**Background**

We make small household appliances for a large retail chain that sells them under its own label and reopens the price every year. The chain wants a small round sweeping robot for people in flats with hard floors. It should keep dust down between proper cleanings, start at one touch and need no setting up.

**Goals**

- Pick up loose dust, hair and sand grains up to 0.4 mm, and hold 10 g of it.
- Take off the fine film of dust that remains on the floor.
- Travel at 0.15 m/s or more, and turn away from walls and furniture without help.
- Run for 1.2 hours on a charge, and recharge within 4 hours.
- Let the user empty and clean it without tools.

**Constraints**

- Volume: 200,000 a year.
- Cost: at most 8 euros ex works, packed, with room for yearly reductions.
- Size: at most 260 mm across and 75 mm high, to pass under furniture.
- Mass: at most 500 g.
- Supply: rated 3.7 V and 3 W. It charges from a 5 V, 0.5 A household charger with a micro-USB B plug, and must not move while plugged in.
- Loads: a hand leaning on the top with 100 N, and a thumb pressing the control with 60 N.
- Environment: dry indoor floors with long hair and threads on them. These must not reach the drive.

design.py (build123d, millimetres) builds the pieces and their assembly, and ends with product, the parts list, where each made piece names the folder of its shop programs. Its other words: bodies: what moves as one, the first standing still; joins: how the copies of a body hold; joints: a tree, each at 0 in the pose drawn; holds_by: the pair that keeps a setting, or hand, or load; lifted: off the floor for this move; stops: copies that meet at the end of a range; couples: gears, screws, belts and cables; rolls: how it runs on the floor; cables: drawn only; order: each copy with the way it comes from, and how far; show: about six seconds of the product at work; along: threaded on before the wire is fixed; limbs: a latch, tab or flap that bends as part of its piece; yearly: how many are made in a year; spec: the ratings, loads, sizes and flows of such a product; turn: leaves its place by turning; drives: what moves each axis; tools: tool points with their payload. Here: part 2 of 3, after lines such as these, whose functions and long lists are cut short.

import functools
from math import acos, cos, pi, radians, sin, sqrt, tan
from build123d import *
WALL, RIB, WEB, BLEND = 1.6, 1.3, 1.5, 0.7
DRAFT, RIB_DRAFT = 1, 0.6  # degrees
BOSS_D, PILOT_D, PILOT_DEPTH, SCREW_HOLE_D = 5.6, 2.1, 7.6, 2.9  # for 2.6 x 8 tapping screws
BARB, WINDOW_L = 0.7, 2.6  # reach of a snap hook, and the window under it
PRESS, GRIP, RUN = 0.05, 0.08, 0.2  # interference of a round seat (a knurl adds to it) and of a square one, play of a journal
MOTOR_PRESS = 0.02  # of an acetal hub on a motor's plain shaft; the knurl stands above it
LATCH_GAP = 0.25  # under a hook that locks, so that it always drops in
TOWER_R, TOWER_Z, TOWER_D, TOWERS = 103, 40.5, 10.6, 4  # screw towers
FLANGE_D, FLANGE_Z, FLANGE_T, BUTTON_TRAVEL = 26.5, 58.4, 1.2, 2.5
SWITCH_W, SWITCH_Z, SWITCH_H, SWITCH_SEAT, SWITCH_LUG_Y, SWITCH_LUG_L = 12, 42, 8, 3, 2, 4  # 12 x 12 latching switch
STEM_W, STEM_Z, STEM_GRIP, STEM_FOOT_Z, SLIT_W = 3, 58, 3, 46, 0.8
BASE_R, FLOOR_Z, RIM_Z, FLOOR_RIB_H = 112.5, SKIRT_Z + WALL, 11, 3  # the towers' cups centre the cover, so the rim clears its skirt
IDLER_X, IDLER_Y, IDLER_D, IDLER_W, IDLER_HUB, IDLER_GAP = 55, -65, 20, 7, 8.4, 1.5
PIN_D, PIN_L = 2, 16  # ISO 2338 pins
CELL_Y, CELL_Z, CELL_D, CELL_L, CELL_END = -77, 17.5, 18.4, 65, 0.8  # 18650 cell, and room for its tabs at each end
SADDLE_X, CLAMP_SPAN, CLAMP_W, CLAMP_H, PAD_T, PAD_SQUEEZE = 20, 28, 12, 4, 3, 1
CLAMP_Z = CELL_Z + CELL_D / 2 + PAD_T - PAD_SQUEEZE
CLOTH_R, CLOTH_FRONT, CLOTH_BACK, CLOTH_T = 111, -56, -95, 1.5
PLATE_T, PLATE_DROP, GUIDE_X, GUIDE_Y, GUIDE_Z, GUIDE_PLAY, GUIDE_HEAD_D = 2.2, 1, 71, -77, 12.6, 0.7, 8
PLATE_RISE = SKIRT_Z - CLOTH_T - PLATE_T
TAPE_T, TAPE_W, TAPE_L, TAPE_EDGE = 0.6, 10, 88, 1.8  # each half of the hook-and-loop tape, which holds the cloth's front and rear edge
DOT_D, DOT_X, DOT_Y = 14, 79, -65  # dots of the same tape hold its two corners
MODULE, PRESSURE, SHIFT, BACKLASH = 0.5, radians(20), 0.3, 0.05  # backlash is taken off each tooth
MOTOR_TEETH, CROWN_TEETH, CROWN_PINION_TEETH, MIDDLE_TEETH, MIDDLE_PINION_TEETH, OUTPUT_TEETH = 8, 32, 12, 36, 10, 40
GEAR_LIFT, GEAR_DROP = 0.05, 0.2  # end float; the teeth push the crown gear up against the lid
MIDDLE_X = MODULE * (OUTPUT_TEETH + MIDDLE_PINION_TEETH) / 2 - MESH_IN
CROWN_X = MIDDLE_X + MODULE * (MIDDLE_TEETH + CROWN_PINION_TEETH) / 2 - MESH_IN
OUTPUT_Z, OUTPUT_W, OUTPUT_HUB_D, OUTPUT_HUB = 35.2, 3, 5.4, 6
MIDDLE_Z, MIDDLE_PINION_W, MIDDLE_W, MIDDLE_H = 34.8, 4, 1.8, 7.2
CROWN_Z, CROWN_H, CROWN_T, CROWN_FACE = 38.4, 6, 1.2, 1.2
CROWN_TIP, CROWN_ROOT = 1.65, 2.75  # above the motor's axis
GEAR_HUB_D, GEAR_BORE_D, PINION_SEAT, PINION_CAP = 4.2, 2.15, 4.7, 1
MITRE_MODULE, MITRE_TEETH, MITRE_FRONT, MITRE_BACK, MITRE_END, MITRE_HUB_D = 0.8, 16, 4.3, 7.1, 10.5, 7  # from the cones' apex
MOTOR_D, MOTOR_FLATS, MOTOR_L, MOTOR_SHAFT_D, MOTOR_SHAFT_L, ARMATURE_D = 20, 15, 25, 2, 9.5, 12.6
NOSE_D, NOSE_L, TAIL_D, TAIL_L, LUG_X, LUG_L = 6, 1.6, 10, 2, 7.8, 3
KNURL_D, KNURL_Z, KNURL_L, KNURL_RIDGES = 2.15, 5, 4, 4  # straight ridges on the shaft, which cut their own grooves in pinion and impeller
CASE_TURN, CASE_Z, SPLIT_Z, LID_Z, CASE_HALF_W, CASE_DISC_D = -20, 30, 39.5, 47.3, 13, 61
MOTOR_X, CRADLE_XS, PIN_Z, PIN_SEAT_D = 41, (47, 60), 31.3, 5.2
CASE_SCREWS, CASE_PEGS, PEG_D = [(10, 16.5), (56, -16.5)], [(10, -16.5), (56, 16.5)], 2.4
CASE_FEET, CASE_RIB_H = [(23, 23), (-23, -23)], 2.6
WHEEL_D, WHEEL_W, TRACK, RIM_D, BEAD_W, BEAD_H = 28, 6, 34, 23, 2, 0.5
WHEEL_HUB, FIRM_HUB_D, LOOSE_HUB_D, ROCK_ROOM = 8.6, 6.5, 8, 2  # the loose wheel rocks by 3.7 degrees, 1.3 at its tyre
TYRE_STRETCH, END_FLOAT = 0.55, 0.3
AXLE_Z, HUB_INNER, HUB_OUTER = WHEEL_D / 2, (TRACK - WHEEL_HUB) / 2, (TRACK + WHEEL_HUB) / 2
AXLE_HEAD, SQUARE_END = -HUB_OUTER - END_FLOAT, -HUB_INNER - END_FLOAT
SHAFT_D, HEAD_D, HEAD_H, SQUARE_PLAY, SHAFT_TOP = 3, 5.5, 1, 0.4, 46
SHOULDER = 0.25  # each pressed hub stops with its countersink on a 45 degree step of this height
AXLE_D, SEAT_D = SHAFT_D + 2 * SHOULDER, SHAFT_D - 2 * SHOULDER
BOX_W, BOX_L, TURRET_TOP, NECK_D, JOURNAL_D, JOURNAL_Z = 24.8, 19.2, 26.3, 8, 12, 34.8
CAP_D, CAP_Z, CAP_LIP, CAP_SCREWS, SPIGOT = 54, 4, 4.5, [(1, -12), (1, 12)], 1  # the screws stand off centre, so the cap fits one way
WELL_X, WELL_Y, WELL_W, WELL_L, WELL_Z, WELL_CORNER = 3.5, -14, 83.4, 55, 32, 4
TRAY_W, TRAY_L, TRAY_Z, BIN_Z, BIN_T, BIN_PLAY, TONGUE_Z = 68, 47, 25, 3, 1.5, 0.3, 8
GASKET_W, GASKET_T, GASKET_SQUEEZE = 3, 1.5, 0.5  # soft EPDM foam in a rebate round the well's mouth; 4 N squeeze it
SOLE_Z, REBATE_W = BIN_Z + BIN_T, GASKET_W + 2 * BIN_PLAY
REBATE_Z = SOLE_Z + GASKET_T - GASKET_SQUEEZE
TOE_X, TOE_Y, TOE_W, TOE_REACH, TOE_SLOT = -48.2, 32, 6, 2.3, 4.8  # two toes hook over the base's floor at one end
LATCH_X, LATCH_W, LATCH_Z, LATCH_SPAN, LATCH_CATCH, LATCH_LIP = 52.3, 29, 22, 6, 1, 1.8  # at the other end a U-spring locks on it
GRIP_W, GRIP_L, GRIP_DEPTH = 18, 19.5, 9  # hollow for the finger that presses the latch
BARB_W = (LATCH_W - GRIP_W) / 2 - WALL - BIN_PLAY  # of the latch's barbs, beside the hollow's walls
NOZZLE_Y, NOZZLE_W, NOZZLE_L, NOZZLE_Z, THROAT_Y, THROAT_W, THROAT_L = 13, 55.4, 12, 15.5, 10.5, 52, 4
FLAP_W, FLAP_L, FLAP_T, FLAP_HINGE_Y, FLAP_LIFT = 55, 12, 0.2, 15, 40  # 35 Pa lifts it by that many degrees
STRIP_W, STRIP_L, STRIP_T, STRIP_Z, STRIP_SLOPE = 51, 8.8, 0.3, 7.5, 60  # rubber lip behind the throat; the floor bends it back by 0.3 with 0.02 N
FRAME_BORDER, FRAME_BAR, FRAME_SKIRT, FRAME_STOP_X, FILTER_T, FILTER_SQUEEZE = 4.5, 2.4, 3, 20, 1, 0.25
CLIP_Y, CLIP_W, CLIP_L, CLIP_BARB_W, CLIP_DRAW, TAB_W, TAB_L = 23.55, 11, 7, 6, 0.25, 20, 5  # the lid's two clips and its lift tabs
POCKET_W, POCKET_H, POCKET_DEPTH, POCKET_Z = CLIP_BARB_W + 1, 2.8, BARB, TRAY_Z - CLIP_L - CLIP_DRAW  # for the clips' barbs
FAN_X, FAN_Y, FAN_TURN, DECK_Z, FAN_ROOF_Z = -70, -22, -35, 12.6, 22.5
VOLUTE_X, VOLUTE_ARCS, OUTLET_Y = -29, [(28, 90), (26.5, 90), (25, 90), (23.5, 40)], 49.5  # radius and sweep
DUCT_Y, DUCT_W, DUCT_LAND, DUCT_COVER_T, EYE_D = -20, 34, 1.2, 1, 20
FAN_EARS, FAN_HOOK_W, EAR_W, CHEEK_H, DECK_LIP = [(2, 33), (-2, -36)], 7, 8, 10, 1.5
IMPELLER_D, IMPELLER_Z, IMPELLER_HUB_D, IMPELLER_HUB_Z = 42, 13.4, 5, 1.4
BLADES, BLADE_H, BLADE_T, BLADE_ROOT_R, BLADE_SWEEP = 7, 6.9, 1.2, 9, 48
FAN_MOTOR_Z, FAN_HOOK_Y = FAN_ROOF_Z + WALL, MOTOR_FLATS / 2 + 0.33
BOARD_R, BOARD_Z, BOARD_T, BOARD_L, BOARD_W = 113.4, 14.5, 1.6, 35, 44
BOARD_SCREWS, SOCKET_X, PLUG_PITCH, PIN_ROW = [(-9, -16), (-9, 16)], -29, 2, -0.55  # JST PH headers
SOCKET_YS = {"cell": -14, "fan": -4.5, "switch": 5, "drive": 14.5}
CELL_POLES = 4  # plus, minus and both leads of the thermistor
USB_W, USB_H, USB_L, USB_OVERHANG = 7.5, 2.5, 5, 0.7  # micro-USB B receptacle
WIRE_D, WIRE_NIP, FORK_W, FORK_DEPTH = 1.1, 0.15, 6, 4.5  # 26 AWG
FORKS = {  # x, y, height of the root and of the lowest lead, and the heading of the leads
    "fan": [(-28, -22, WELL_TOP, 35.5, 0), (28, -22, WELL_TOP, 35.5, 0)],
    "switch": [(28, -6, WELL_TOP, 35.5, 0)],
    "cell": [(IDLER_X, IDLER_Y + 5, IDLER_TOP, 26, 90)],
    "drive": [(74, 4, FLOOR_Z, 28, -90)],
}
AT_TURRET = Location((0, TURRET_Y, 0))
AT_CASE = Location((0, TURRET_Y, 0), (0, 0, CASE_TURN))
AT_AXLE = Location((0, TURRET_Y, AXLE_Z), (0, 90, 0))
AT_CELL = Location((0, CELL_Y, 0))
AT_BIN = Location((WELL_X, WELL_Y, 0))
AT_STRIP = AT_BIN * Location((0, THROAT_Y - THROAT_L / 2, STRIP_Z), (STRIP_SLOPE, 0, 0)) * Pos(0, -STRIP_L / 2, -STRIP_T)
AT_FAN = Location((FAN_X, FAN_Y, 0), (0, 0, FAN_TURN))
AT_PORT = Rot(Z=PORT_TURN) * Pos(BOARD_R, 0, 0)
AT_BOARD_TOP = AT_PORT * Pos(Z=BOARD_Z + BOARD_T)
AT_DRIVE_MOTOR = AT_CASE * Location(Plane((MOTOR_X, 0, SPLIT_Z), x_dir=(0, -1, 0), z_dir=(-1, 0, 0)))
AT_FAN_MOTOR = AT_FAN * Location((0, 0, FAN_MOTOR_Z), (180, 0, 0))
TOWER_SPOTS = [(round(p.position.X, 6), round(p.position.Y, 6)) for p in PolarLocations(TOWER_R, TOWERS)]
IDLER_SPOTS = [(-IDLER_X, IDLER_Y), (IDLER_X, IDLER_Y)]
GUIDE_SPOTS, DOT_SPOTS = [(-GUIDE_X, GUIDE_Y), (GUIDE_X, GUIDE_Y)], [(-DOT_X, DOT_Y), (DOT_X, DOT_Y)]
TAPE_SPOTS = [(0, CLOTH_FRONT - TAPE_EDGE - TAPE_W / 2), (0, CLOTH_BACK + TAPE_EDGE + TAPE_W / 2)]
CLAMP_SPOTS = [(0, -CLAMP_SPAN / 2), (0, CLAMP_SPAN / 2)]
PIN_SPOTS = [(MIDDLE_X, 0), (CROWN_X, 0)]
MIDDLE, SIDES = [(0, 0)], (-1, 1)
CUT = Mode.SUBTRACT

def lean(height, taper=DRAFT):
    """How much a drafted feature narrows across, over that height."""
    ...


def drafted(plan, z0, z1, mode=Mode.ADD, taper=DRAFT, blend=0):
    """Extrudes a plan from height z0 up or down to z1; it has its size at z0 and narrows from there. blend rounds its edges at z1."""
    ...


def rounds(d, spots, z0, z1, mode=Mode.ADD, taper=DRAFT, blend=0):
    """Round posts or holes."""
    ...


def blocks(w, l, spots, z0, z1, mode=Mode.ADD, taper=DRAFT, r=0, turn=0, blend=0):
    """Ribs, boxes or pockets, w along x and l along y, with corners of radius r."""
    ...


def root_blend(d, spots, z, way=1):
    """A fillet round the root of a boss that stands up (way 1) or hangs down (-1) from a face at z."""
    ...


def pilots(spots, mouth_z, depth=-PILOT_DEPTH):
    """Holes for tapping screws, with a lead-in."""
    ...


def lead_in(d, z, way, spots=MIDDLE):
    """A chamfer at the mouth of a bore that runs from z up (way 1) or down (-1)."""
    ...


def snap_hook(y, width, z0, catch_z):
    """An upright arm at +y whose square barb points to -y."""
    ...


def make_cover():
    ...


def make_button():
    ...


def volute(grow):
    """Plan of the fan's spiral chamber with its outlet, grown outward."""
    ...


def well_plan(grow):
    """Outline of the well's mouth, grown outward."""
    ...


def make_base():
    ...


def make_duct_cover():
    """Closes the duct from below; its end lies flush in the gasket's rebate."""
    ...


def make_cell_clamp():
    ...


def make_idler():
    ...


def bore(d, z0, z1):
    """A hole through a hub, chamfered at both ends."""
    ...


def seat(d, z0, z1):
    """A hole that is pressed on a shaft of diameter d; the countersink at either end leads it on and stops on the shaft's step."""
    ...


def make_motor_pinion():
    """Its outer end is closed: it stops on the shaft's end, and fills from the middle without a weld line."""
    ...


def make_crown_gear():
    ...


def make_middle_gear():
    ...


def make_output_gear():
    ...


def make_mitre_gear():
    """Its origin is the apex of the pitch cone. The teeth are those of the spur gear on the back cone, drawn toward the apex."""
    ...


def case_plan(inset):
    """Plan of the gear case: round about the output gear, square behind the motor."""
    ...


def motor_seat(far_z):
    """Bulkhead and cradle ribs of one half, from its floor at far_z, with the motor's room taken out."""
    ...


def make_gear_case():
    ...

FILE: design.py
def make_gear_lid():
    ears = CASE_SCREWS + CASE_PEGS
    with BuildPart() as lid:
        drafted(case_plan(0), SPLIT_Z, LID_Z + WALL, blend=BLEND + WALL - 0.1)
        with BuildSketch(Plane.XY.offset(SPLIT_Z)):
            with Locations(*[(x, y * 0.85) for x, y in ears]):
                SlotCenterToCenter(0.3 * abs(ears[0][1]), BOSS_D + 0.4, rotation=90)
        extrude(amount=WALL)
        drafted(case_plan(WALL - 0.1), SPLIT_Z, LID_Z, CUT, blend=BLEND)
        motor_seat(LID_Z)
        rounds(SCREW_HOLE_D, CASE_SCREWS, SPLIT_Z + WALL, SPLIT_Z, CUT, 0)
        rounds(PEG_D + 0.05, CASE_PEGS, SPLIT_Z, SPLIT_Z - 2.5, taper=3)
        # Upper seats of the pins and of the output shaft
        seats = zip(PIN_SPOTS + MIDDLE, (MIDDLE_Z + MIDDLE_H, CROWN_Z + CROWN_H, OUTPUT_Z + OUTPUT_HUB + 1), (PIN_D + 0.06, PIN_D + 0.06, SEAT_D + RUN))
        for spot, low, d in seats:
            rounds(d + 2.3, [spot], LID_Z, low + GEAR_LIFT)
            root_blend(d + 2.3, [spot], LID_Z, -1)
            rounds(d, [spot], low + GEAR_LIFT, LID_Z + LATCH_GAP, CUT, 0)
            lead_in(d, low + GEAR_LIFT, 1, [spot])
        # A greased pad backs the crown gear's disc right over the pinion, so that the gear can't cock out of mesh
        pad_x, pad_z = CROWN_X + MODULE * CROWN_TEETH / 2 + CROWN_FACE / 4, SPLIT_Z + CROWN_ROOT + CROWN_T + GEAR_LIFT
        blocks(WALL, 4, [(pad_x, 0)], LID_Z, pad_z, taper=RIB_DRAFT, r=0.6, blend=0.3)
    return lid.part


# ======== Turret, shafts and wheels


def axle_bearing():
    for side, d in zip(SIDES, (AXLE_D, SHAFT_D)):
        with Locations((side * BOX_W / 2, 0, AXLE_Z)):
            Cylinder((d + RUN) / 2, BOX_W / 2, rotation=(0, 90, 0), mode=CUT)


def make_turret_body():
    with BuildPart() as body:
        blocks(BOX_W, BOX_L, MIDDLE, AXLE_Z, TURRET_TOP, r=2.6, blend=2)
        rounds(BOSS_D + 0.4, CAP_SCREWS, AXLE_Z, AXLE_Z + PILOT_DEPTH + 0.5)
        rounds(BOSS_D, CAP_SCREWS, AXLE_Z, AXLE_Z - SPIGOT, taper=3)
        blocks(BOX_W - 2 * WALL, BOX_L - 2 * WALL, MIDDLE, AXLE_Z, TURRET_TOP - WALL, CUT, r=1, blend=BLEND)
        rounds(NECK_D, MIDDLE, TURRET_TOP, JOURNAL_Z - 0.6, taper=RIB_DRAFT)
        rounds(NECK_D - lean(JOURNAL_Z - 0.6 - TURRET_TOP, RIB_DRAFT), MIDDLE, JOURNAL_Z - 0.6, JOURNAL_Z - 0.2, taper=45)
        bore(SHAFT_D + RUN, TURRET_TOP - WALL, JOURNAL_Z - 0.2)
        pilots(CAP_SCREWS, AXLE_Z - SPIGOT, PILOT_DEPTH)
        axle_bearing()
    return body.part


def make_turret_cap():
    floor_z, seat_z = CAP_Z + WALL, AXLE_Z - SPIGOT - WALL
    with BuildPart() as cap:
        rounds(CAP_D, MIDDLE, CAP_Z, CAP_Z + CAP_LIP)
        fillet(cap.edges().group_by(Axis.Z)[0], 1)
        rounds(CAP_D - 2 * WALL, MIDDLE, CAP_Z + CAP_LIP, floor_z, CUT, blend=BLEND)
        blocks(BOX_W, BOX_L + 0.2, MIDDLE, floor_z, AXLE_Z, taper=RIB_DRAFT, r=2.6)
        blocks(BOX_W - 2 * WALL, BOX_L - 2 * WALL, MIDDLE, AXLE_Z, floor_z, CUT, RIB_DRAFT, r=1, blend=BLEND)
        rounds(BOSS_D + 3.2, CAP_SCREWS, floor_z, AXLE_Z)
        rounds(BOSS_D + 0.4, CAP_SCREWS, CAP_Z, seat_z, CUT)
        rounds(BOSS_D + 0.2, CAP_SCREWS, AXLE_Z, AXLE_Z - SPIGOT, CUT, 3)
        rounds(SCREW_HOLE_D, CAP_SCREWS, seat_z, AXLE_Z, CUT, 0)
        slot_w = (TRACK + WHEEL_W - BOX_W) / 2 + ROCK_ROOM
        blocks(slot_w, WHEEL_D - 3.6, [(s * (BOX_W + slot_w) / 2, 0) for s in SIDES], CAP_Z, floor_z, CUT, 0, r=1.5)
        axle_bearing()
    return cap.part


def turned(points, blended=()):
    """Revolves a half section of (radius, z) corners about z; the corners in blended are rounded."""
    with BuildSketch(Plane.XZ) as section:
        Polygon(*points, align=None)
        if blended:
            fillet([section.vertices().sort_by_distance((*corner, 0))[0] for corner in blended], BLEND)
    revolve(section.sketch, axis=Axis.Z)


def stepped_shaft(d, head_z, steps, end_z):
    """Half section of a shaft headed from wire of diameter d, which steps down to a hub's seat at each height in steps."""
    head, r = HEAD_D / 2, d / 2
    section = [(0, head_z - HEAD_H), (head - 0.3, head_z - HEAD_H), (head, head_z - HEAD_H + 0.3), (head, head_z), (r, head_z)]
    for z in steps:
        section += [(r, z), (r - SHOULDER, z + SHOULDER)]
        r -= SHOULDER
    return section + [(r, end_z - 0.4), (r - 0.25, end_z), (0, end_z)]


OUTPUT_SECTION = stepped_shaft(SHAFT_D, MITRE_FRONT, [OUTPUT_Z - AXLE_Z], SHAFT_TOP - AXLE_Z)
AXLE_SECTION = stepped_shaft(AXLE_D, AXLE_HEAD, [MITRE_FRONT, HUB_INNER], HUB_OUTER)


def make_output_shaft():
    """Knurled under the mitre gear and the output gear; its origin is the mitres' apex."""
    with BuildPart() as shaft:
        turned(OUTPUT_SECTION)
    return shaft.part


def make_axle():
    """A square under the head drives the loose wheel; it is knurled under the mitre gear and the firm wheel."""
    with BuildPart() as axle:
        turned(AXLE_SECTION)
        blocks(AXLE_D, AXLE_D, MIDDLE, AXLE_HEAD, SQUARE_END, taper=0)
    return axle.part


def wheel_blank(hub_d):
    """Rim with a bead for the tyre, web and hub."""
    r, half = RIM_D / 2, WHEEL_W / 2
    both_sides = lambda upper: upper + [(x, -z) for x, z in upper[::-1]]
    web = [(r - 1.3, WEB / 2), (hub_d / 2 + 0.05, WEB / 2)]
    rim = [(r + BEAD_H, BEAD_W / 2 - 0.3), (r, BEAD_W / 2), (r, half), (r - 1.2, half)]
    turned(both_sides(rim + web + [(hub_d / 2, WHEEL_HUB / 2), (0, WHEEL_HUB / 2)]), both_sides(web))


def make_firm_wheel():
    with BuildPart() as wheel:
        wheel_blank(FIRM_HUB_D)
        seat(SEAT_D, -WHEEL_HUB / 2, WHEEL_HUB / 2)
    return wheel.part


def make_loose_wheel():
    with BuildPart() as wheel:
        wheel_blank(LOOSE_HUB_D)
        for way in SIDES:  # the square hole opens toward both ends, so that the wheel can rock
            side = AXLE_D + SQUARE_PLAY + lean(WHEEL_HUB / 2)
            blocks(side, side, MIDDLE, way * WHEEL_HUB / 2, 0, CUT)
    return wheel.part


def make_tyre():
    r, inner, half = WHEEL_D / 2, (RIM_D - TYRE_STRETCH) / 2, WHEEL_W / 2
    with BuildPart() as tyre:
        with BuildSketch(Plane.XZ) as section:
            upper = [(inner + BEAD_H, BEAD_W / 2 - 0.3), (inner, BEAD_W / 2), (inner, half), (r, half)]
            Polygon(*upper, *[(x, -z) for x, z in upper[::-1]], align=None)
            fillet(section.vertices().group_by(Axis.X)[-1], 1.2)
        revolve(axis=Axis.Z)
    return tyre.part


# ======== Fan


def make_fan_housing():
    with BuildPart() as housing:
        with BuildSketch(Plane.XY.offset(FAN_ROOF_Z)):
            add(volute(WALL + 0.1))
            for ear in FAN_EARS:
                with Locations((ear[0] * 0.85, ear[1] * 0.85)):
                    SlotCenterPoint((0, 0), (ear[0] * 0.15, ear[1] * 0.15), EAR_W)
        extrude(amount=WALL)
        drafted(volute(WALL + 0.1), FAN_ROOF_Z, DECK_Z, taper=RIB_DRAFT)
        drafted(volute(0), DECK_Z, FAN_ROOF_Z, CUT, RIB_DRAFT, BLEND)
        blocks(4 * VOLUTE_ARCS[0][0], 12, [(0, OUTLET_Y + 3)], DECK_Z, FAN_MOTOR_Z, CUT, 0)  # the outlet blows into the room under the cover
        # Two cheeks hold the motor's round sides, and two hooks its flats and its back
        rounds(MOTOR_D + 2 * WALL + 0.2, MIDDLE, FAN_MOTOR_Z, FAN_MOTOR_Z + CHEEK_H, taper=RIB_DRAFT)
        rounds(MOTOR_D + 0.1 + lean(CHEEK_H, RIB_DRAFT), MIDDLE, FAN_MOTOR_Z + CHEEK_H, FAN_MOTOR_Z, CUT, RIB_DRAFT)
        blocks(MOTOR_D + 6, 8, [(0, s * MOTOR_D / 2) for s in SIDES], FAN_MOTOR_Z + CHEEK_H, FAN_MOTOR_Z, CUT)
        blocks(FAN_HOOK_W, WINDOW_L, [(0, s * (FAN_HOOK_Y - WINDOW_L / 2)) for s in SIDES], FAN_ROOF_Z, FAN_MOTOR_Z, CUT, RIB_DRAFT)
        with PolarLocations(0, 2):
            add(snap_hook(FAN_HOOK_Y, FAN_HOOK_W, FAN_ROOF_Z, FAN_MOTOR_Z + MOTOR_L + LATCH_GAP))
        rounds(NOSE_D + 0.1, MIDDLE, FAN_MOTOR_Z, FAN_ROOF_Z, CUT, 0)
        rounds(SCREW_HOLE_D, FAN_EARS, FAN_MOTOR_Z, FAN_ROOF_Z, CUT, 0)
    return housing.part


def make_impeller():
    """Backward-curved blades hang from the back plate; z = 0 is their free edge."""
    tip_r, top = IMPELLER_D / 2 - BLADE_T / 2 - 0.1, BLADE_H + BLADE_T
    with BuildPart() as blade:
        with BuildSketch(mode=Mode.PRIVATE) as plan:
            with BuildLine(mode=Mode.PRIVATE):
                spine = ThreePointArc(*[Vector(BLADE_ROOT_R + f * (tip_r - BLADE_ROOT_R), 0).rotate(Axis.Z, BLADE_SWEEP * f) for f in (0, 0.5, 1)])
            SlotArc(spine.edge(), BLADE_T)
        drafted(plan.sketch, BLADE_H, 0, taper=RIB_DRAFT)
    with BuildPart() as impeller:
        rounds(IMPELLER_D, MIDDLE, BLADE_H, top, taper=0)
        with PolarLocations(0, BLADES):
            add(blade.part)
        rounds(IMPELLER_HUB_D, MIDDLE, BLADE_H, IMPELLER_HUB_Z)
        root_blend(IMPELLER_HUB_D, MIDDLE, BLADE_H, -1)
        rounds(IMPELLER_HUB_D, MIDDLE, top, top + 0.5)
        bore(MOTOR_SHAFT_D - MOTOR_PRESS, IMPELLER_HUB_Z, top + 0.5)
    return impeller.part


# ======== Bin, filter and cloth


def toe():
    """A lug that leans out from the sole's end and hooks over the base's floor."""
    heel, tip, top = TOE_X + 0.2, TOE_X - TOE_REACH, FLOOR_Z + BIN_T
    with BuildPart() as lug:
        with BuildSketch(Plane.XZ):
            Polygon((heel + 1.7, BIN_Z), (heel, FLOOR_Z), (tip + 0.6, FLOOR_Z), (tip, FLOOR_Z + 0.4), (tip + 0.1, top), (heel + 1, top), (heel + 3.4, BIN_Z), align=None)
        extrude(amount=TOE_W / 2, both=True)
    return lug.part


def latch():
    """A U-spring. Two square barbs on its free leg lock on the base's floor; a finger presses the leg in with 4 N and lifts the bin by the lip between them."""
    leg, riser, tip = LATCH_X - BIN_PLAY, LATCH_X - BIN_PLAY - LATCH_SPAN, LATCH_X + LATCH_CATCH
    slant, bend_z = 0.5, LATCH_Z - RIB
    with BuildPart() as barbs:
        with BuildSketch(Plane.XZ):
            Polygon((leg - 1, FLOOR_Z), (tip, FLOOR_Z), (tip - 0.05, FLOOR_Z + 0.6), (leg - 1, FLOOR_Z + 5.5), align=None)
        extrude(amount=LATCH_W / 2, both=True)
        blocks(LATCH_SPAN, LATCH_W - 2 * BARB_W, [(leg, 0)], LATCH_Z, BIN_Z, CUT, RIB_DRAFT)
    with BuildPart() as spring:
        with BuildSketch(Plane.XZ) as section:
            Polygon((riser, BIN_Z), (riser + RIB, BIN_Z), (riser + RIB + slant, bend_z), (leg - RIB - slant, bend_z), (leg - RIB, BIN_Z), (leg, BIN_Z),
                    (leg, FLOOR_Z), (leg - slant, LATCH_Z), (riser + slant, LATCH_Z), align=None)
            fillet(section.vertices().group_by(Axis.Y)[-2], 0.9)
            fillet(section.vertices().group_by(Axis.Y)[-1], 0.9 + RIB)
        extrude(amount=LATCH_W / 2, both=True)
        add(barbs.part)
        blocks(2 * LATCH_LIP, GRIP_W - 2, [(leg + 0.6, 0)], BIN_Z, BIN_Z + RIB, taper=0, r=1)
        blocks(4 * LATCH_SPAN, LATCH_W, [(leg, 0)], BIN_Z, LATCH_Z + 1, Mode.INTERSECT, RIB_DRAFT)
    return spring.part


def make_bin():
    nozzle, throat_back = [(0, NOZZLE_Y)], THROAT_Y - THROAT_L / 2
    flare = lambda z: throat_back - (STRIP_Z - z) / tan(radians(STRIP_SLOPE))
    with BuildPart() as dust_bin:
        with BuildSketch(Plane.XY.offset(BIN_Z)):  # sole: bears on the gasket, and reaches out to the toes and the latch
            add(well_plan(REBATE_W))
            with Locations((TOE_X + 2, 0)):
                RectangleRounded(12, 2 * TOE_Y + TOE_W + 4, 1.5, align=(Align.MIN, Align.CENTER))
            with Locations((LATCH_X - LATCH_SPAN, 0)):
                Rectangle(4, LATCH_W + 2, align=(Align.MAX, Align.CENTER))
        extrude(amount=BIN_T)
        # A tongue centres it in the well and stiffens it; it is low in front of the duct
        drafted(well_plan(-BIN_PLAY), SOLE_Z, TONGUE_Z, taper=3)
        drafted(well_plan(-BIN_PLAY - RIB), TONGUE_Z, SOLE_Z, CUT)
        blocks(6, DUCT_W, [(-WELL_W / 2, DUCT_Y - WELL_Y)], TONGUE_Z, REBATE_Z + DUCT_COVER_T, CUT)
        rib_l = (WELL_W - TRAY_W) / 2
        blocks(rib_l, RIB, [(k * (WELL_W - rib_l - 2) / 2, s * y) for k, y in ((-1, TRAY_L / 2 - WELL_CORNER), (1, GRIP_W / 2)) for s in SIDES],
               SOLE_Z, TONGUE_Z - 0.2, taper=RIB_DRAFT)
        add([toe().moved(Pos(Y=s * TOE_Y)) for s in SIDES])
        add(latch())
        # Tray, with a pocket for each clip of its lid
        blocks(TRAY_W, TRAY_L, MIDDLE, SOLE_Z, TRAY_Z, taper=RIB_DRAFT, r=WELL_CORNER)
        blocks(TRAY_W - 2 * BIN_T, TRAY_L - 2 * BIN_T, MIDDLE, TRAY_Z, SOLE_Z, CUT, RIB_DRAFT, r=WELL_CORNER - BIN_T, blend=BLEND)
        blocks(POCKET_W, 2 * POCKET_DEPTH, [(0, s * CLIP_Y) for s in SIDES], POCKET_Z, POCKET_Z - POCKET_H, CUT, 0)
        # Nozzle: a narrow throat whose rear wall flares out to carry the strip; the land for the flap is cored from below
        blocks(NOZZLE_W, NOZZLE_L, nozzle, SOLE_Z, NOZZLE_Z, r=2.5)
        with BuildSketch(Plane.YZ):
            Polygon((throat_back, SOLE_Z), (throat_back, STRIP_Z + 2 * BIN_T), (flare(SOLE_Z - 2 * BIN_T), SOLE_Z), align=None)
        extrude(amount=NOZZLE_W / 2 - 0.3, both=True)
        blocks(THROAT_W, THROAT_L, [(0, THROAT_Y)], BIN_Z, NOZZLE_Z, CUT, RIB_DRAFT)
        with BuildSketch(Plane.YZ):
            Polygon((flare(BIN_Z), BIN_Z), (THROAT_Y, BIN_Z), (flare(STRIP_Z + 1), STRIP_Z + 1), align=None)
        extrude(amount=THROAT_W / 2 - 0.1, both=True, mode=CUT)
        core_l = NOZZLE_L - THROAT_L - 3 * BIN_T
        blocks(THROAT_W, core_l, [(0, NOZZLE_Y + NOZZLE_L / 2 - BIN_T - core_l / 2)], BIN_Z, NOZZLE_Z - BIN_T, CUT, r=1.2, blend=BLEND)
    return dust_bin.part


def lid_clip():
    """A stirrup that hangs outside the tray; its barb is ramped both ways, and lets go at about 4 N."""
    tip, low = CLIP_Y - BARB, -CLIP_L - 3.2
    with BuildPart() as clip:
        with BuildSketch(Plane.YZ):
            Polygon((CLIP_Y - 1, BIN_T), (CLIP_Y - 1, 0), (CLIP_Y, 0), (CLIP_Y + 0.15, low), (CLIP_Y + RIB - 0.1, low), (CLIP_Y + RIB + 0.1, 0), (CLIP_Y + RIB, BIN_T), align=None)
        extrude(amount=CLIP_W / 2, both=True)
        blocks(CLIP_W + lean(BIN_T, RIB_DRAFT), 6, [(0, CLIP_Y)], BIN_T, low, Mode.INTERSECT, RIB_DRAFT)
        with BuildSketch(Plane.YZ):
            Polygon((CLIP_Y + 0.3, 0.3 - CLIP_L), (tip, -CLIP_L - BARB), (tip, -CLIP_L - BARB - 0.5), (CLIP_Y + 0.3, low), align=None)
        extrude(amount=CLIP_BARB_W / 2 - 0.2, both=True)
    return clip.part


def make_filter_frame():
    """Lid of the bin, which fits either way round; z = 0 lies on the tray's rim."""
    w, l, skirt = TRAY_W - 0.4, TRAY_L - 0.4, 2 * BIN_T - 0.15
    pane = (w - 2 * FRAME_BORDER - 2 * FRAME_BAR) / 3
    with BuildPart() as frame:
        blocks(w, l, MIDDLE, 0, BIN_T, taper=0, r=WELL_CORNER - 0.2)
        blocks(w + 2 * TAB_L, TAB_W, MIDDLE, 0, BIN_T, taper=0, r=3)
        blocks(w - skirt, l - skirt, MIDDLE, 0, -FRAME_SKIRT, taper=3, r=WELL_CORNER - BIN_T)
        blocks(w - skirt - 2 * RIB, l - skirt - 2 * RIB, MIDDLE, -FRAME_SKIRT, 0, CUT, r=1.2)
        blocks(pane, l - 2 * FRAME_BORDER, [(k * (pane + FRAME_BAR), 0) for k in (-1, 0, 1)], 0, BIN_T, CUT, 0, r=1.5)
        with PolarLocations(0, 2):
            add(lid_clip())
        blocks(CLIP_BARB_W + lean(CLIP_L, RIB_DRAFT), 4, [(0, s * (CLIP_Y + 1.8 - BARB)) for s in SIDES], BIN_T, -CLIP_L, CUT, RIB_DRAFT)  # open over the barbs
    return frame.part


def flat_piece(plan, thickness):
    with BuildPart() as piece:
        extrude(plan, amount=thickness)
    return piece.part


def make_filter():
    return flat_piece(RectangleRounded(TRAY_W - 2, TRAY_L - 2, 3), FILTER_T)


def make_flap():
    """One-way valve over the throat; its front edge is glued to the nozzle."""
    return flat_piece(RectangleRounded(FLAP_W, FLAP_L, 1.5), FLAP_T)


def make_sweeping_strip():
    """Its upper half is glued to the throat's flare; the lower half trails on the floor."""
    return flat_piece(RectangleRounded(STRIP_W, STRIP_L, 0.5), STRIP_T)


def make_gasket():
    return flat_piece(well_plan(BIN_PLAY + GASKET_W) - well_plan(BIN_PLAY), GASKET_T)


def make_cell_pad():
    return flat_piece(RectangleRounded(CLAMP_W - 1, CELL_D - 2, 1.5), PAD_T)


def cloth_plan():
    """Outline of the cloth and its plate, notched round the idlers."""
    with BuildSketch() as plan:
        Circle(CLOTH_R)
        with Locations((0, CLOTH_FRONT)):
            Rectangle(2 * CLOTH_R, CLOTH_FRONT - CLOTH_BACK, align=(Align.CENTER, Align.MAX), mode=Mode.INTERSECT)
        with Locations(*[(x, CLOTH_FRONT) for x, _ in IDLER_SPOTS]):
            Rectangle(IDLER_W + 7, 2 * (CLOTH_FRONT - IDLER_Y + IDLER_D / 2 + 1), mode=CUT)
        fillet(plan.vertices(), 2.5)
    return plan.sketch


def make_cloth():
    return flat_piece(cloth_plan(), CLOTH_T)


def make_cloth_plate():
    """Backs the whole cloth; the tape lies sunk in its face, and a screw in each guide keeps it from dropping out."""
    top = CLOTH_T + PLATE_T
    with BuildPart() as plate:
        drafted(cloth_plan(), CLOTH_T, top, taper=0)
        blocks(TAPE_L + 0.6, TAPE_W + 0.6, TAPE_SPOTS, CLOTH_T, CLOTH_T + 2 * TAPE_T, CUT, 0, r=0.5)
        rounds(DOT_D + 0.6, DOT_SPOTS, CLOTH_T, CLOTH_T + 2 * TAPE_T, CUT, 0)
        rounds(BOSS_D, GUIDE_SPOTS, top, GUIDE_Z - 0.4, taper=RIB_DRAFT)
        rounds(BOSS_D - lean(GUIDE_Z - 0.4 - top, RIB_DRAFT), GUIDE_SPOTS, GUIDE_Z - 0.4, GUIDE_Z, taper=45)
        pilots(GUIDE_SPOTS, GUIDE_Z, top - GUIDE_Z)
    return plate.part


# ======== Board


def socket_pins(name):
    """Where the pins of one socket pass the board."""
    poles = CELL_POLES if name == "cell" else 2
    return [(SOCKET_X + PIN_ROW, SOCKET_YS[name] + (k - (poles - 1) / 2) * PLUG_PITCH) for k in range(poles)]


BOARD_HALF = [(0, 4.4), (-1.3, 5), (-1.7, 11), (-3.4, BOARD_W / 2), (-BOARD_L, BOARD_W / 2)]  # its nose reaches into the skirt's notch
BOARD_OUTLINE = BOARD_HALF + [(x, -y) for x, y in BOARD_HALF[::-1]]


def make_board():
    with BuildPart() as board:
        with BuildSketch():
            Polygon(*BOARD_OUTLINE, align=None)
        extrude(amount=BOARD_T)
        rounds(SCREW_HOLE_D, BOARD_SCREWS, 0, BOARD_T, CUT, 0)
        rounds(0.75, [pin for name in SOCKET_YS for pin in socket_pins(name)], 0, BOARD_T, CUT, 0)
    return board.part


# ======== Bought parts


def make_motor_can():
    with BuildPart() as can:
        with BuildSketch():
            Circle(MOTOR_D / 2)
            Rectangle(MOTOR_D, MOTOR_FLATS, mode=Mode.INTERSECT)
        extrude(amount=-MOTOR_L)
        rounds(NOSE_D, MIDDLE, 0, NOSE_L, taper=0)
        rounds(TAIL_D, MIDDLE, -MOTOR_L, -MOTOR_L - TAIL_L, taper=0)
        blocks(0.5, 2, [(-LUG_X, 0), (LUG_X, 0)], -MOTOR_L, -MOTOR_L - LUG_L, taper=0)
        rounds(ARMATURE_D + 0.8, MIDDLE, -1.5, 2 - MOTOR_L, CUT, 0)
        rounds(MOTOR_SHAFT_D + 0.06, MIDDLE, NOSE_L, -MOTOR_L - 1.1, CUT, 0)
    return can.part


def make_motor_rotor():
    with BuildPart() as rotor:
        rounds(MOTOR_SHAFT_D, MIDDLE, -MOTOR_L - 1, MOTOR_SHAFT_L, taper=0)
        chamfer(rotor.edges().filter_by(GeomType.CIRCLE), 0.2)
        rounds(4, MIDDLE, -1.6, 2.1 - MOTOR_L, taper=0)  # spacer and commutator
        rounds(ARMATURE_D, MIDDLE, -4, -15, taper=0)
        with BuildSketch(Plane.XY.offset(KNURL_Z)):
            with PolarLocations(MOTOR_SHAFT_D / 2, KNURL_RIDGES):
                RegularPolygon((KNURL_D - MOTOR_SHAFT_D) / 2, 4)
        extrude(amount=KNURL_L)
    return rotor.part


def make_switch_body():
    with BuildPart() as body:
        blocks(SWITCH_W, SWITCH_W, MIDDLE, 0, SWITCH_H, taper=0)
        rounds(6, MIDDLE, SWITCH_H, SWITCH_H + 1, taper=0)
        blocks(SWITCH_LUG_L, 1.6, [((SWITCH_W + SWITCH_LUG_L) / 2, s * SWITCH_LUG_Y) for s in SIDES], 1.3, 1.7, taper=0)
        blocks(STEM_W + 0.1, STEM_W + 0.1, MIDDLE, SWITCH_H + 1, STEM_FOOT_Z - BUTTON_TRAVEL - SWITCH_Z, CUT, 0)
    return body.part


def make_switch_stem():
    with BuildPart() as stem:
        blocks(STEM_W, STEM_W, MIDDLE, STEM_FOOT_Z - SWITCH_Z, STEM_Z - SWITCH_Z, taper=0)
    return stem.part


def make_cell():
    with BuildPart() as cell:
        Cylinder(CELL_D / 2, CELL_L)
        fillet(cell.edges().filter_by(GeomType.CIRCLE), 0.8)
    return cell.part


def make_socket(poles):
    """JST PH header, with the slot that keys its plug."""
    length = poles * PLUG_PITCH + 1.9
    with BuildPart() as socket:
        blocks(4.5, length, MIDDLE, 0, 6, taper=0)
        blocks(3.5, length - 1, MIDDLE, 6, 1.2, CUT, 0)
        blocks(1, 1.6, [(-2, 0)], 6, 2, CUT, 0)
        rounds(0.6, [(PIN_ROW, (k - (poles - 1) / 2) * PLUG_PITCH) for k in range(poles)], 0, -3.2, taper=0)
    return socket.part


def make_plug(poles):
    length = poles * PLUG_PITCH + 1.9
    with BuildPart() as plug:
        blocks(3.52, length - 0.98, MIDDLE, 1.2, 7, taper=0)
        blocks(1, 1.4, [(-1.75, 0)], 2.2, 7, taper=0)
        blocks(4.5, length, MIDDLE, 7, 8, taper=0)
    return plug.part


def make_usb_socket():
    """Micro-USB B receptacle; its mouth is at x = 0."""
    with BuildPart() as socket:
        with BuildSketch(Plane.YZ) as shell:
            Polygon((-2.7, 0), (2.7, 0), (USB_W / 2, 1), (USB_W / 2, USB_H), (-USB_W / 2, USB_H), (-USB_W / 2, 1), align=None)
        extrude(amount=-USB_L)
        with BuildSketch(Plane.YZ):
            add(shell.sketch_local)
            offset(amount=-0.3, kind=Kind.INTERSECTION)
            with Locations((0, 1.6)):
                Rectangle(5, 0.6, mode=CUT)
        extrude(amount=-3.5, mode=CUT)
    return socket.part


def make_screw(washer_d=0):
    with BuildPart() as screw:
        turned([(0, -8), (0.25, -8), (1.3, -5.9), (1.3, 0), (2.45, 0), (2.45, 1.25), (1.65, 2.15), (0, 2.15)])
        if washer_d:
            rounds(washer_d, MIDDLE, 0, 0.6, taper=0)
        for turn in (0, 90):
            blocks(2.6, 0.6, MIDDLE, 2.15, 1, CUT, 0, turn=turn)
    return screw.part


def make_pin():
    with BuildPart() as pin:
        rounds(PIN_D, MIDDLE, 0, PIN_L, taper=0)
        chamfer(pin.edges().filter_by(GeomType.CIRCLE), 0.2)
    return pin.part


def make_dot():
    return flat_piece(Circle(DOT_D / 2), TAPE_T)


def make_tape():
    return flat_piece(Rectangle(TAPE_L, TAPE_W), TAPE_T)


if __name__ == "__main__":
    screw, pin, idler, tyre, mitre, dot = make_screw(), make_pin(), make_idler(), make_tyre(), make_mitre_gear(), make_dot()
    can, rotor, socket, plug, tape = make_motor_can(), make_motor_rotor(), make_socket(2), make_plug(2), make_tape()
    down, up = lambda spot, z: Pos(*spot, z), lambda spot, z: Location((*spot, z), (180, 0, 0))  # the way a screw points
    at_socket = {name: AT_BOARD_TOP * Pos(SOCKET_X, y) for name, y in SOCKET_YS.items()}
    assembly = Compound(children=[
        Location() * make_base(),  # Base-1
        Location() * make_cover(),  # Cover-1
        Location() * make_button(),  # Button-1
        Pos(Z=SWITCH_Z) * make_switch_body(),  # Switch body-1
        Pos(Z=SWITCH_Z) * make_switch_stem(),  # Switch stem-1
        AT_CASE * make_gear_case(),  # Gear case-1
        AT_CASE * make_gear_lid(),  # Gear lid-1

        AT_DRIVE_MOTOR * can,  # Drive motor can-1
        AT_DRIVE_MOTOR * rotor,  # Drive motor rotor-1
        AT_DRIVE_MOTOR * Pos(Z=MOTOR_SHAFT_L - PINION_SEAT) * make_motor_pinion(),  # Motor pinion-1
        AT_CASE * Pos(CROWN_X, 0, CROWN_Z) * make_crown_gear(),  # Crown gear-1
        AT_CASE * Pos(MIDDLE_X, 0, MIDDLE_Z) * make_middle_gear(),  # Middle gear-1
        AT_CASE * Pos(Z=OUTPUT_Z) * make_output_gear(),  # Output gear-1
        *[AT_CASE * Pos(*spot, PIN_Z) * pin for spot in PIN_SPOTS],  # Pin
        AT_TURRET * Pos(Z=AXLE_Z) * make_output_shaft(),  # Output shaft-1
        AT_TURRET * Pos(Z=AXLE_Z) * mitre,  # Mitre gear-1
        AT_TURRET * make_turret_body(),  # Turret body-1
        AT_TURRET * make_turret_cap(),  # Turret cap-1
        AT_AXLE * make_axle(),  # Axle-1
        AT_AXLE * Rot(Z=180 / MITRE_TEETH) * mitre,  # Mitre gear-2
        AT_AXLE * Pos(Z=TRACK / 2) * make_firm_wheel(),  # Firm wheel-1
        AT_AXLE * Pos(Z=-TRACK / 2) * make_loose_wheel(),  # Loose wheel-1
        *[AT_AXLE * Pos(Z=side * TRACK / 2) * tyre for side in (1, -1)],  # Tyre
        *[Location((*spot, IDLER_D / 2), (0, 90, 0)) * idler for spot in IDLER_SPOTS],  # Idler
        *[Location((x - PIN_L / 2, y, IDLER_D / 2), (0, 90, 0)) * pin for x, y in IDLER_SPOTS],  # Pin
        AT_FAN * make_fan_housing(),  # Fan housing-1
        AT_FAN_MOTOR * can,  # Fan motor can-1
        AT_FAN_MOTOR * rotor,  # Fan motor rotor-1
        AT_FAN * Pos(Z=IMPELLER_Z) * make_impeller(),  # Impeller-1
        Pos(Z=REBATE_Z) * make_duct_cover(),  # Duct cover-1
        AT_BIN * Pos(Z=REBATE_Z - GASKET_T) * make_gasket(),  # Gasket-1
        AT_BIN * make_bin(),  # Dust bin-1
        AT_BIN * Pos(0, NOZZLE_Y, NOZZLE_Z) * make_flap(),  # Valve flap-1
        AT_STRIP * make_sweeping_strip(),  # Sweeping strip-1
        AT_BIN * Pos(Z=TRAY_Z) * make_filter_frame(),  # Filter frame-1
        AT_BIN * Pos(Z=TRAY_Z + BIN_T) * make_filter(),  # Filter-1
        Location() * make_cloth_plate(),  # Cloth plate-1
        Location() * make_cloth(),  # Dust cloth-1
        *[Pos(*spot, CLOTH_T) * tape for spot in TAPE_SPOTS],  # Loop strip
        *[Pos(*spot, CLOTH_T + TAPE_T) * tape for spot in TAPE_SPOTS],  # Hook strip
        *[Pos(*spot, CLOTH_T) * dot for spot in DOT_SPOTS],  # Loop dot
        *[Pos(*spot, CLOTH_T + TAPE_T) * dot for spot in DOT_SPOTS],  # Hook dot
        *[down(spot, GUIDE_Z) * make_screw(GUIDE_HEAD_D) for spot in GUIDE_SPOTS],  # Guide screw
        Location((0, CELL_Y, CELL_Z), (0, 90, 0)) * make_cell(),  # Cell-1
        AT_CELL * Pos(Z=CLAMP_Z) * make_cell_clamp(),  # Cell clamp-1
        AT_CELL * Pos(Z=CLAMP_Z - PAD_T) * make_cell_pad(),  # Cell pad-1
        AT_PORT * Pos(Z=BOARD_Z) * make_board(),  # Board-1
        AT_BOARD_TOP * Pos(X=USB_OVERHANG) * make_usb_socket(),  # USB socket-1
        at_socket["cell"] * make_socket(CELL_POLES),  # Cell socket-1
        at_socket["cell"] * make_plug(CELL_POLES),  # Cell plug-1
        *[at_socket[name] * socket for name in ("fan", "switch", "drive")],  # Socket
        *[at_socket[name] * plug for name in ("fan", "switch", "drive")],  # Plug
        *[AT_CASE * down(spot, SPLIT_Z + WALL) * screw for spot in CASE_SCREWS],  # Screw
        *[AT_TURRET * up(spot, AXLE_Z - SPIGOT - WALL) * screw for spot in CAP_SCREWS],  # Screw
        *[AT_CASE * down(spot, CASE_Z + WALL) * screw for spot in CASE_FEET],  # Screw
        *[AT_FAN * down(spot, FAN_MOTOR_Z) * screw for spot in FAN_EARS],  # Screw
        *[AT_CELL * down(spot, CLAMP_Z + WALL) * screw for spot in CLAMP_SPOTS],  # Screw
        *[AT_PORT * down(spot, BOARD_Z + BOARD_T) * screw for spot in BOARD_SCREWS],  # Screw
        *[up(spot, TOWER_Z - WALL) * screw for spot in TOWER_SPOTS],  # Screw
    ])


def point(place, x=0, y=0, z=0):
    return [round(v, 3) for v in (place * Pos(x, y, z)).position]


def way(place, x, y, z):
    return [round(b - a, 3) for a, b in zip(point(place), point(place, x, y, z))]


def lead(colour, start, leaving, via, socket_name, pole):
    """A 26 AWG wire from a terminal, past the points in via and through its forks, down into one pole of a plug."""
    x, y = socket_pins(socket_name)[pole]
    forks = [Location((fx, fy, z + pole * WIRE_D), (0, 0, turn)) for fx, fy, _, z, turn in FORKS[socket_name]]
    free = [start, *via, point(forks[0])]
    stations = [(start, leaving), *[(p, list((Vector(b) - Vector(a)).normalized())) for a, p, b in zip(free, via, free[2:])],
                *[(point(fork), way(fork, 1, 0, 0)) for fork in forks],
                (point(AT_BOARD_TOP, x - 6, y, 15 + pole * WIRE_D), way(AT_PORT, 1, 0, 0)), (point(AT_BOARD_TOP, x, y, 8), DOWN)]
    return {"d": WIRE_D, "finish": f"{colour} plastic", "through": [["frame", p, w] for p, w in stations]}


def lug(motor, side):
    return point(motor, side * LUG_X, 0, 0.8 - MOTOR_L - LUG_L)


def put(copies, side, travel):
    return {"put": copies if isinstance(copies, list) else [copies], "from": side, "travel": travel}


def numbered(name, first, last):
    return [f"{name}-{k}" for k in range(first, last + 1)]


def moulded(folder, material="ABS", finish="white plastic"):
    return {"folder": folder, "material": material, "finish": finish}


UP, DOWN, RIGHT, LEFT, AHEAD = [0, 0, 1], [0, 0, -1], [1, 0, 0], [-1, 0, 0], [0, 1, 0]
MOTOR_WAY = way(AT_DRIVE_MOTOR, 0, 0, 1)
# Both motors are bought with a raised knurl on the shaft's end; the knurls of axle and output shaft are drawn plain
DRIVE_MOTOR = f"size 130 brushed DC motor 3.7 V 1.1 W, 8750 rpm free, 0.85 A stall, knurled shaft {KNURL_D} over its ridges"
FAN_MOTOR = f"size 130 brushed DC motor 3.7 V 1.8 W, 11500 rpm free, 1.15 A stall, knurled shaft {KNURL_D} over its ridges"
SWITCH = "latching push switch 12 x 12, 12 V 2 A, 2.5 mm travel"
DOTS = "low-profile hook-and-loop dot 14 mm, adhesive hook and sew-on loop"
TAPE = "low-profile hook-and-loop tape 10 x 88 mm, adhesive hook and sew-on loop"
BIN_SWING = 20  # degrees about its toes, after which they draw out of their slots
HOOKS, LOOPS = ([*numbered(f"{half} strip", 1, 2), *numbered(f"{half} dot", 1, 2)] for half in ("Hook", "Loop"))

product = {
    "name": "Round floor sweeping robot",
    "yearly": 200000,
    "pieces": {
        "Base": moulded("base"),
        "Cover": moulded("cover"),
        "Button": moulded("button", finish="silver paint"),
        "Gear case": moulded("gear_case", "PA6", "dark grey plastic"),
        "Gear lid": moulded("gear_lid", "PA6", "dark grey plastic"),
        "Motor pinion": moulded("motor_pinion", "acetal (POM)"),
        "Crown gear": moulded("crown_gear", "PA6", "#ece4cc plastic"),
        "Middle gear": moulded("middle_gear", "acetal (POM)"),
        "Output gear": moulded("output_gear", "PA6", "#ece4cc plastic"),
        "Mitre gear": moulded("mitre_gear", "acetal (POM)"),
        "Turret body": moulded("turret_body", "acetal (POM)"),
        "Turret cap": moulded("turret_cap", finish="dark grey plastic"),
        "Firm wheel": moulded("firm_wheel", "PA6"),
        "Loose wheel": moulded("loose_wheel"),
        "Tyre": moulded("tyre", "TPE", "black rubber"),
        "Idler": moulded("idler", "PP", "dark grey plastic"),
        "Fan housing": moulded("fan_housing", finish="dark grey plastic"),
        "Impeller": moulded("impeller", "acetal (POM)"),
        "Dust bin": moulded("dust_bin", finish="grey plastic"),
        "Filter frame": moulded("filter_frame", finish="grey plastic"),
        "Cell clamp": moulded("cell_clamp"),
        "Cloth plate": moulded("cloth_plate", finish="grey plastic"),
        "Duct cover": {"folder": "duct_cover", "material": "ABS", "finish": "white plastic"},
        "Output shaft": {"folder": "output_shaft", "material": "cold-heading steel C10C", "finish": "nickel"},
        "Axle": {"folder": "axle", "material": "cold-heading steel C10C", "finish": "nickel"},
        "Filter": {"folder": "filter", "material": "felt", "finish": "white felt"},
        "Valve flap": {"folder": "valve_flap", "material": "rubber NR", "finish": "black rubber"},
        "Sweeping strip": {"folder": "sweeping_strip", "material": "rubber NR", "finish": "black rubber"},
        "Dust cloth": {"folder": "dust_cloth", "material": "felt", "finish": "white felt"},
        "Gasket": {"folder": "gasket", "material": "foam", "finish": "black foam"},
        "Cell pad": {"folder": "cell_pad", "material": "foam", "finish": "black foam"},
        "Board": {"folder": "board", "material": "FR4", "finish": "green"},
        "Drive motor can": {"bought": DRIVE_MOTOR, "finish": "zinc steel", "grams": 10.5},
        "Drive motor rotor": {"bought": DRIVE_MOTOR, "finish": "steel", "grams": 6},
        "Fan motor can": {"bought": FAN_MOTOR, "finish": "zinc steel", "grams": 10.5},
        "Fan motor rotor": {"bought": FAN_MOTOR, "finish": "steel", "grams": 6},
        "Switch body": {"bought": SWITCH, "finish": "black plastic", "grams": 1.5},
        "Switch stem": {"bought": SWITCH, "finish": "white plastic", "grams": 0.2},
        "Cell": {"bought": "Li-ion cell 18650 3.7 V 1200 mAh with leads and 10k NTC thermistor on two leads of its own", "finish": "blue plastic", "grams": 36},
        "USB socket": {"bought": "micro-USB B receptacle 5 V 1.8 A", "finish": "nickel", "grams": 0.3},
        "Cell socket": {"bought": "JST B4B-PH-K header 2 A", "finish": "white plastic", "grams": 0.2},
        "Cell plug": {"bought": "JST PHR-4 plug 2 A", "finish": "white plastic", "grams": 0.2},
        "Socket": {"bought": "JST B2B-PH-K header 2 A", "finish": "white plastic", "grams": 0.15},
        "Plug": {"bought": "JST PHR-2 plug 2 A", "finish": "white plastic", "grams": 0.15},
        "Hook dot": {"bought": DOTS, "material": "PA6", "finish": "white plastic", "grams": 0.1},
        "Loop dot": {"bought": DOTS, "material": "fabric", "finish": "white fabric", "grams": 0.1},
        "Hook strip": {"bought": TAPE, "material": "PA6", "finish": "white plastic", "grams": 0.3},
        "Loop strip": {"bought": TAPE, "material": "fabric", "finish": "white fabric", "grams": 0.2},
        "Guide screw": {"bought": "washer-head tapping screw 2.6 x 8, head 8 mm", "finish": "zinc steel", "grams": 0.7,
                        "threads": [{"male": True, "d": 2.6, "pitch": -1, "from": [0, 0, 0], "to": [0, 0, -8]}]},
        "Pin": {"bought": "ISO2338 2x16"},
        "Screw": {"bought": "TAPPING 2.6x8"},
    },
    "bodies": {
        "frame": ["Base-1"],
        "button": ["Button-1", "Switch stem-1"],
        "turret": ["Turret body-1", "Turret cap-1", "Screw-3", "Screw-4"],
        # The loose wheel rocks on its square with 0.4 of play
        "axle": ["Axle-1", "Mitre gear-2", "Firm wheel-1", "Tyre-1", "Loose wheel-1", "Tyre-2"],
        "output shaft": ["Output shaft-1", "Mitre gear-1", "Output gear-1"],
        "middle gear": ["Middle gear-1"],
        "crown gear": ["Crown gear-1"],
        "drive rotor": ["Drive motor rotor-1", "Motor pinion-1"],
        "fan": ["Fan motor rotor-1", "Impeller-1"],
        "left idler": ["Idler-1"],
        "right idler": ["Idler-2"],
        "cloth": ["Cloth plate-1", "Dust cloth-1", *HOOKS, *LOOPS, *numbered("Guide screw", 1, 2)],
    },
    "joins": [
        ["Button-1", "Switch stem-1", "press"],
        ["Switch body-1", "Base-1", "press"],  # a light push fit; button and cover keep it in its seat
        ["Motor pinion-1", "Drive motor rotor-1", "press"],
        ["Impeller-1", "Fan motor rotor-1", "press"],
        ["Output gear-1", "Output shaft-1", "press"],
        ["Mitre gear-1", "Output shaft-1", "press"],
        ["Mitre gear-2", "Axle-1", "press"],
        ["Firm wheel-1", "Axle-1", "press"],
        ["Tyre-1", "Firm wheel-1", "press"],  # the tyres are stretched over a bead
        ["Tyre-2", "Loose wheel-1", "press"],
        *[[copy, "Gear case-1", "press"] for copy in numbered("Pin", 1, 2)],  # the lid keeps them in their seats
        *[[copy, "Base-1", "snap"] for copy in numbered("Pin", 3, 4)],
        ["Fan motor can-1", "Fan housing-1", "snap"],
        ["Dust bin-1", "Base-1", "snap"],  # toes at one end, so it fits one way only; the latch at the other locks until it is pressed
        ["Filter frame-1", "Dust bin-1", "snap"],  # ramped, to let go at a lift of about 4 N on either tab
        ["Duct cover-1", "Base-1", "glue"],
        ["Gasket-1", "Base-1", "glue"],
        ["Valve flap-1", "Dust bin-1", "glue"],  # along its front edge only
        ["Sweeping strip-1", "Dust bin-1", "glue"],
        ["Filter-1", "Filter frame-1", "glue"],
        ["Cell pad-1", "Cell clamp-1", "glue"],
        *[[copy, "Cloth plate-1", "glue"] for copy in HOOKS],
        *[[copy, "Dust cloth-1", "sew"] for copy in LOOPS],
        *[[copy, "Board-1", "solder"] for copy in ["USB socket-1", "Cell socket-1", *numbered("Socket", 1, 3)]],
        ["Cell plug-1", "Cell socket-1", "press"],  # the plugs hold by their friction locks and pull out by hand
        *[[f"Plug-{k}", f"Socket-{k}", "press"] for k in (1, 2, 3)],
    ],
    "joints": [
        {"name": "button", "type": "slide", "on": "frame", "moves": "button", "at": [0, 0, STEM_Z], "axis": DOWN, "range": [0, BUTTON_TRAVEL],
         "holds_by": ["Switch stem-1", "Switch body-1"]},
        # The turret is a differential. While the tyres grip it keeps its heading, falls back against the output shaft and so drives the axle;
        # at an obstacle the loose wheel skids and the shaft takes the turret round.
        # Its journal is in the gear case, but it is listed on the shaft, from which its angle counts
        {"name": "output shaft", "type": "hinge", "on": "frame", "moves": "output shaft", "at": point(AT_CASE, z=OUTPUT_Z), "axis": UP},
        {"name": "turret", "type": "hinge", "on": "output shaft", "moves": "turret", "at": point(AT_TURRET, z=CASE_Z), "axis": DOWN},
        {"name": "axle", "type": "hinge", "on": "turret", "moves": "axle", "at": point(AT_AXLE), "axis": LEFT},
        {"name": "middle gear", "type": "hinge", "on": "frame", "moves": "middle gear", "at": point(AT_CASE, MIDDLE_X, 0, SPLIT_Z), "axis": UP},
        {"name": "crown gear", "type": "hinge", "on": "frame", "moves": "crown gear", "at": point(AT_CASE, CROWN_X, 0, SPLIT_Z), "axis": UP},
        {"name": "drive rotor", "type": "hinge", "on": "frame", "moves": "drive rotor", "at": point(AT_DRIVE_MOTOR), "axis": MOTOR_WAY},
        {"name": "fan", "type": "hinge", "on": "frame", "moves": "fan", "at": point(AT_FAN_MOTOR), "axis": DOWN},
        *[{"name": name, "type": "hinge", "on": "frame", "moves": name, "at": [*spot, IDLER_D / 2], "axis": LEFT}
          for name, spot in zip(("left idler", "right idler"), IDLER_SPOTS)],
        # The floor carries the cloth and its plate, 0.15 N; they drop to their stop when the robot is picked up
        {"name": "cloth", "type": "slide", "on": "frame", "moves": "cloth", "at": [0, GUIDE_Y, FLOOR_Z], "axis": UP, "range": [-PLATE_DROP, PLATE_RISE],
         "holds_by": "load", "lifted": True},
    ],
    "stops": [
        {"joint": "button", "at": BUTTON_TRAVEL, "between": ["Switch stem-1", "Switch body-1"]},  # the upper stop is inside the switch
        {"joint": "cloth", "at": -PLATE_DROP, "between": ["Guide screw-1", "Base-1"]},
        {"joint": "cloth", "at": PLATE_RISE, "between": ["Cloth plate-1", "Base-1"]},
    ],
    "couples": [
        {"follows": "axle", "drive": "turret", "ratio": 1, "between": ["Mitre gear-2", "Mitre gear-1"]},
        {"follows": "middle gear", "drive": "output shaft", "ratio": -OUTPUT_TEETH / MIDDLE_PINION_TEETH, "between": ["Middle gear-1", "Output gear-1"]},
        {"follows": "crown gear", "drive": "middle gear", "ratio": -MIDDLE_TEETH / CROWN_PINION_TEETH, "between": ["Crown gear-1", "Middle gear-1"]},
        {"follows": "drive rotor", "drive": "crown gear", "ratio": CROWN_TEETH / MOTOR_TEETH, "between": ["Motor pinion-1", "Crown gear-1"]},
    ],
    # The drive motor gives 0.5 mN m at 7,000 rpm and 2.5 at stall; through 48:1 at 70% that is 146 rpm, or 0.21 m/s.
    # The turret swings at a pull of about 0.6 N; cloth, strip and idlers drag with about 0.1 N.
    # The fan motor gives 0.6 mN m at 9,000 rpm and 2.8 at stall: 200 Pa with the inlet shut, and about 160 Pa at its working flow of 0.85 l/s, of which
    # the throat takes 17, the flap 35, the filter 21, well, duct and eye 42, and the outlet 22. That is 4.2 m/s in the throat: dust, hair and sand to 0.5 mm.
    "drives": [
        {"joint": "output shaft", "by": ["Drive motor can-1", "Drive motor rotor-1"], "rated": 0.017, "peak": 0.08, "speed": 875},
        {"joint": "fan", "by": ["Fan motor can-1", "Fan motor rotor-1"], "rated": 0.0006, "peak": 0.0028, "speed": 54000},
    ],
    "tools": [{"on": "Dust bin-1", "at": point(AT_BIN, z=SOLE_Z), "payload_kg": 0.01}],  # a bin full of dust
    "rolls": {"along": AHEAD, "wheels": [["axle", "Tyre-1"], ["left idler", "Idler-1"], ["right idler", "Idler-2"]], "driven_by": "axle"},
    "limbs": [{"name": "flap", "of": "Valve flap-1", "box": [[-FLAP_W, -FLAP_L, -1], [FLAP_W, FLAP_HINGE_Y - NOZZLE_Y, 1]],
               "at": point(AT_BIN, 0, FLAP_HINGE_Y, NOZZLE_Z + FLAP_T), "axis": LEFT, "range": [0, 50]}],
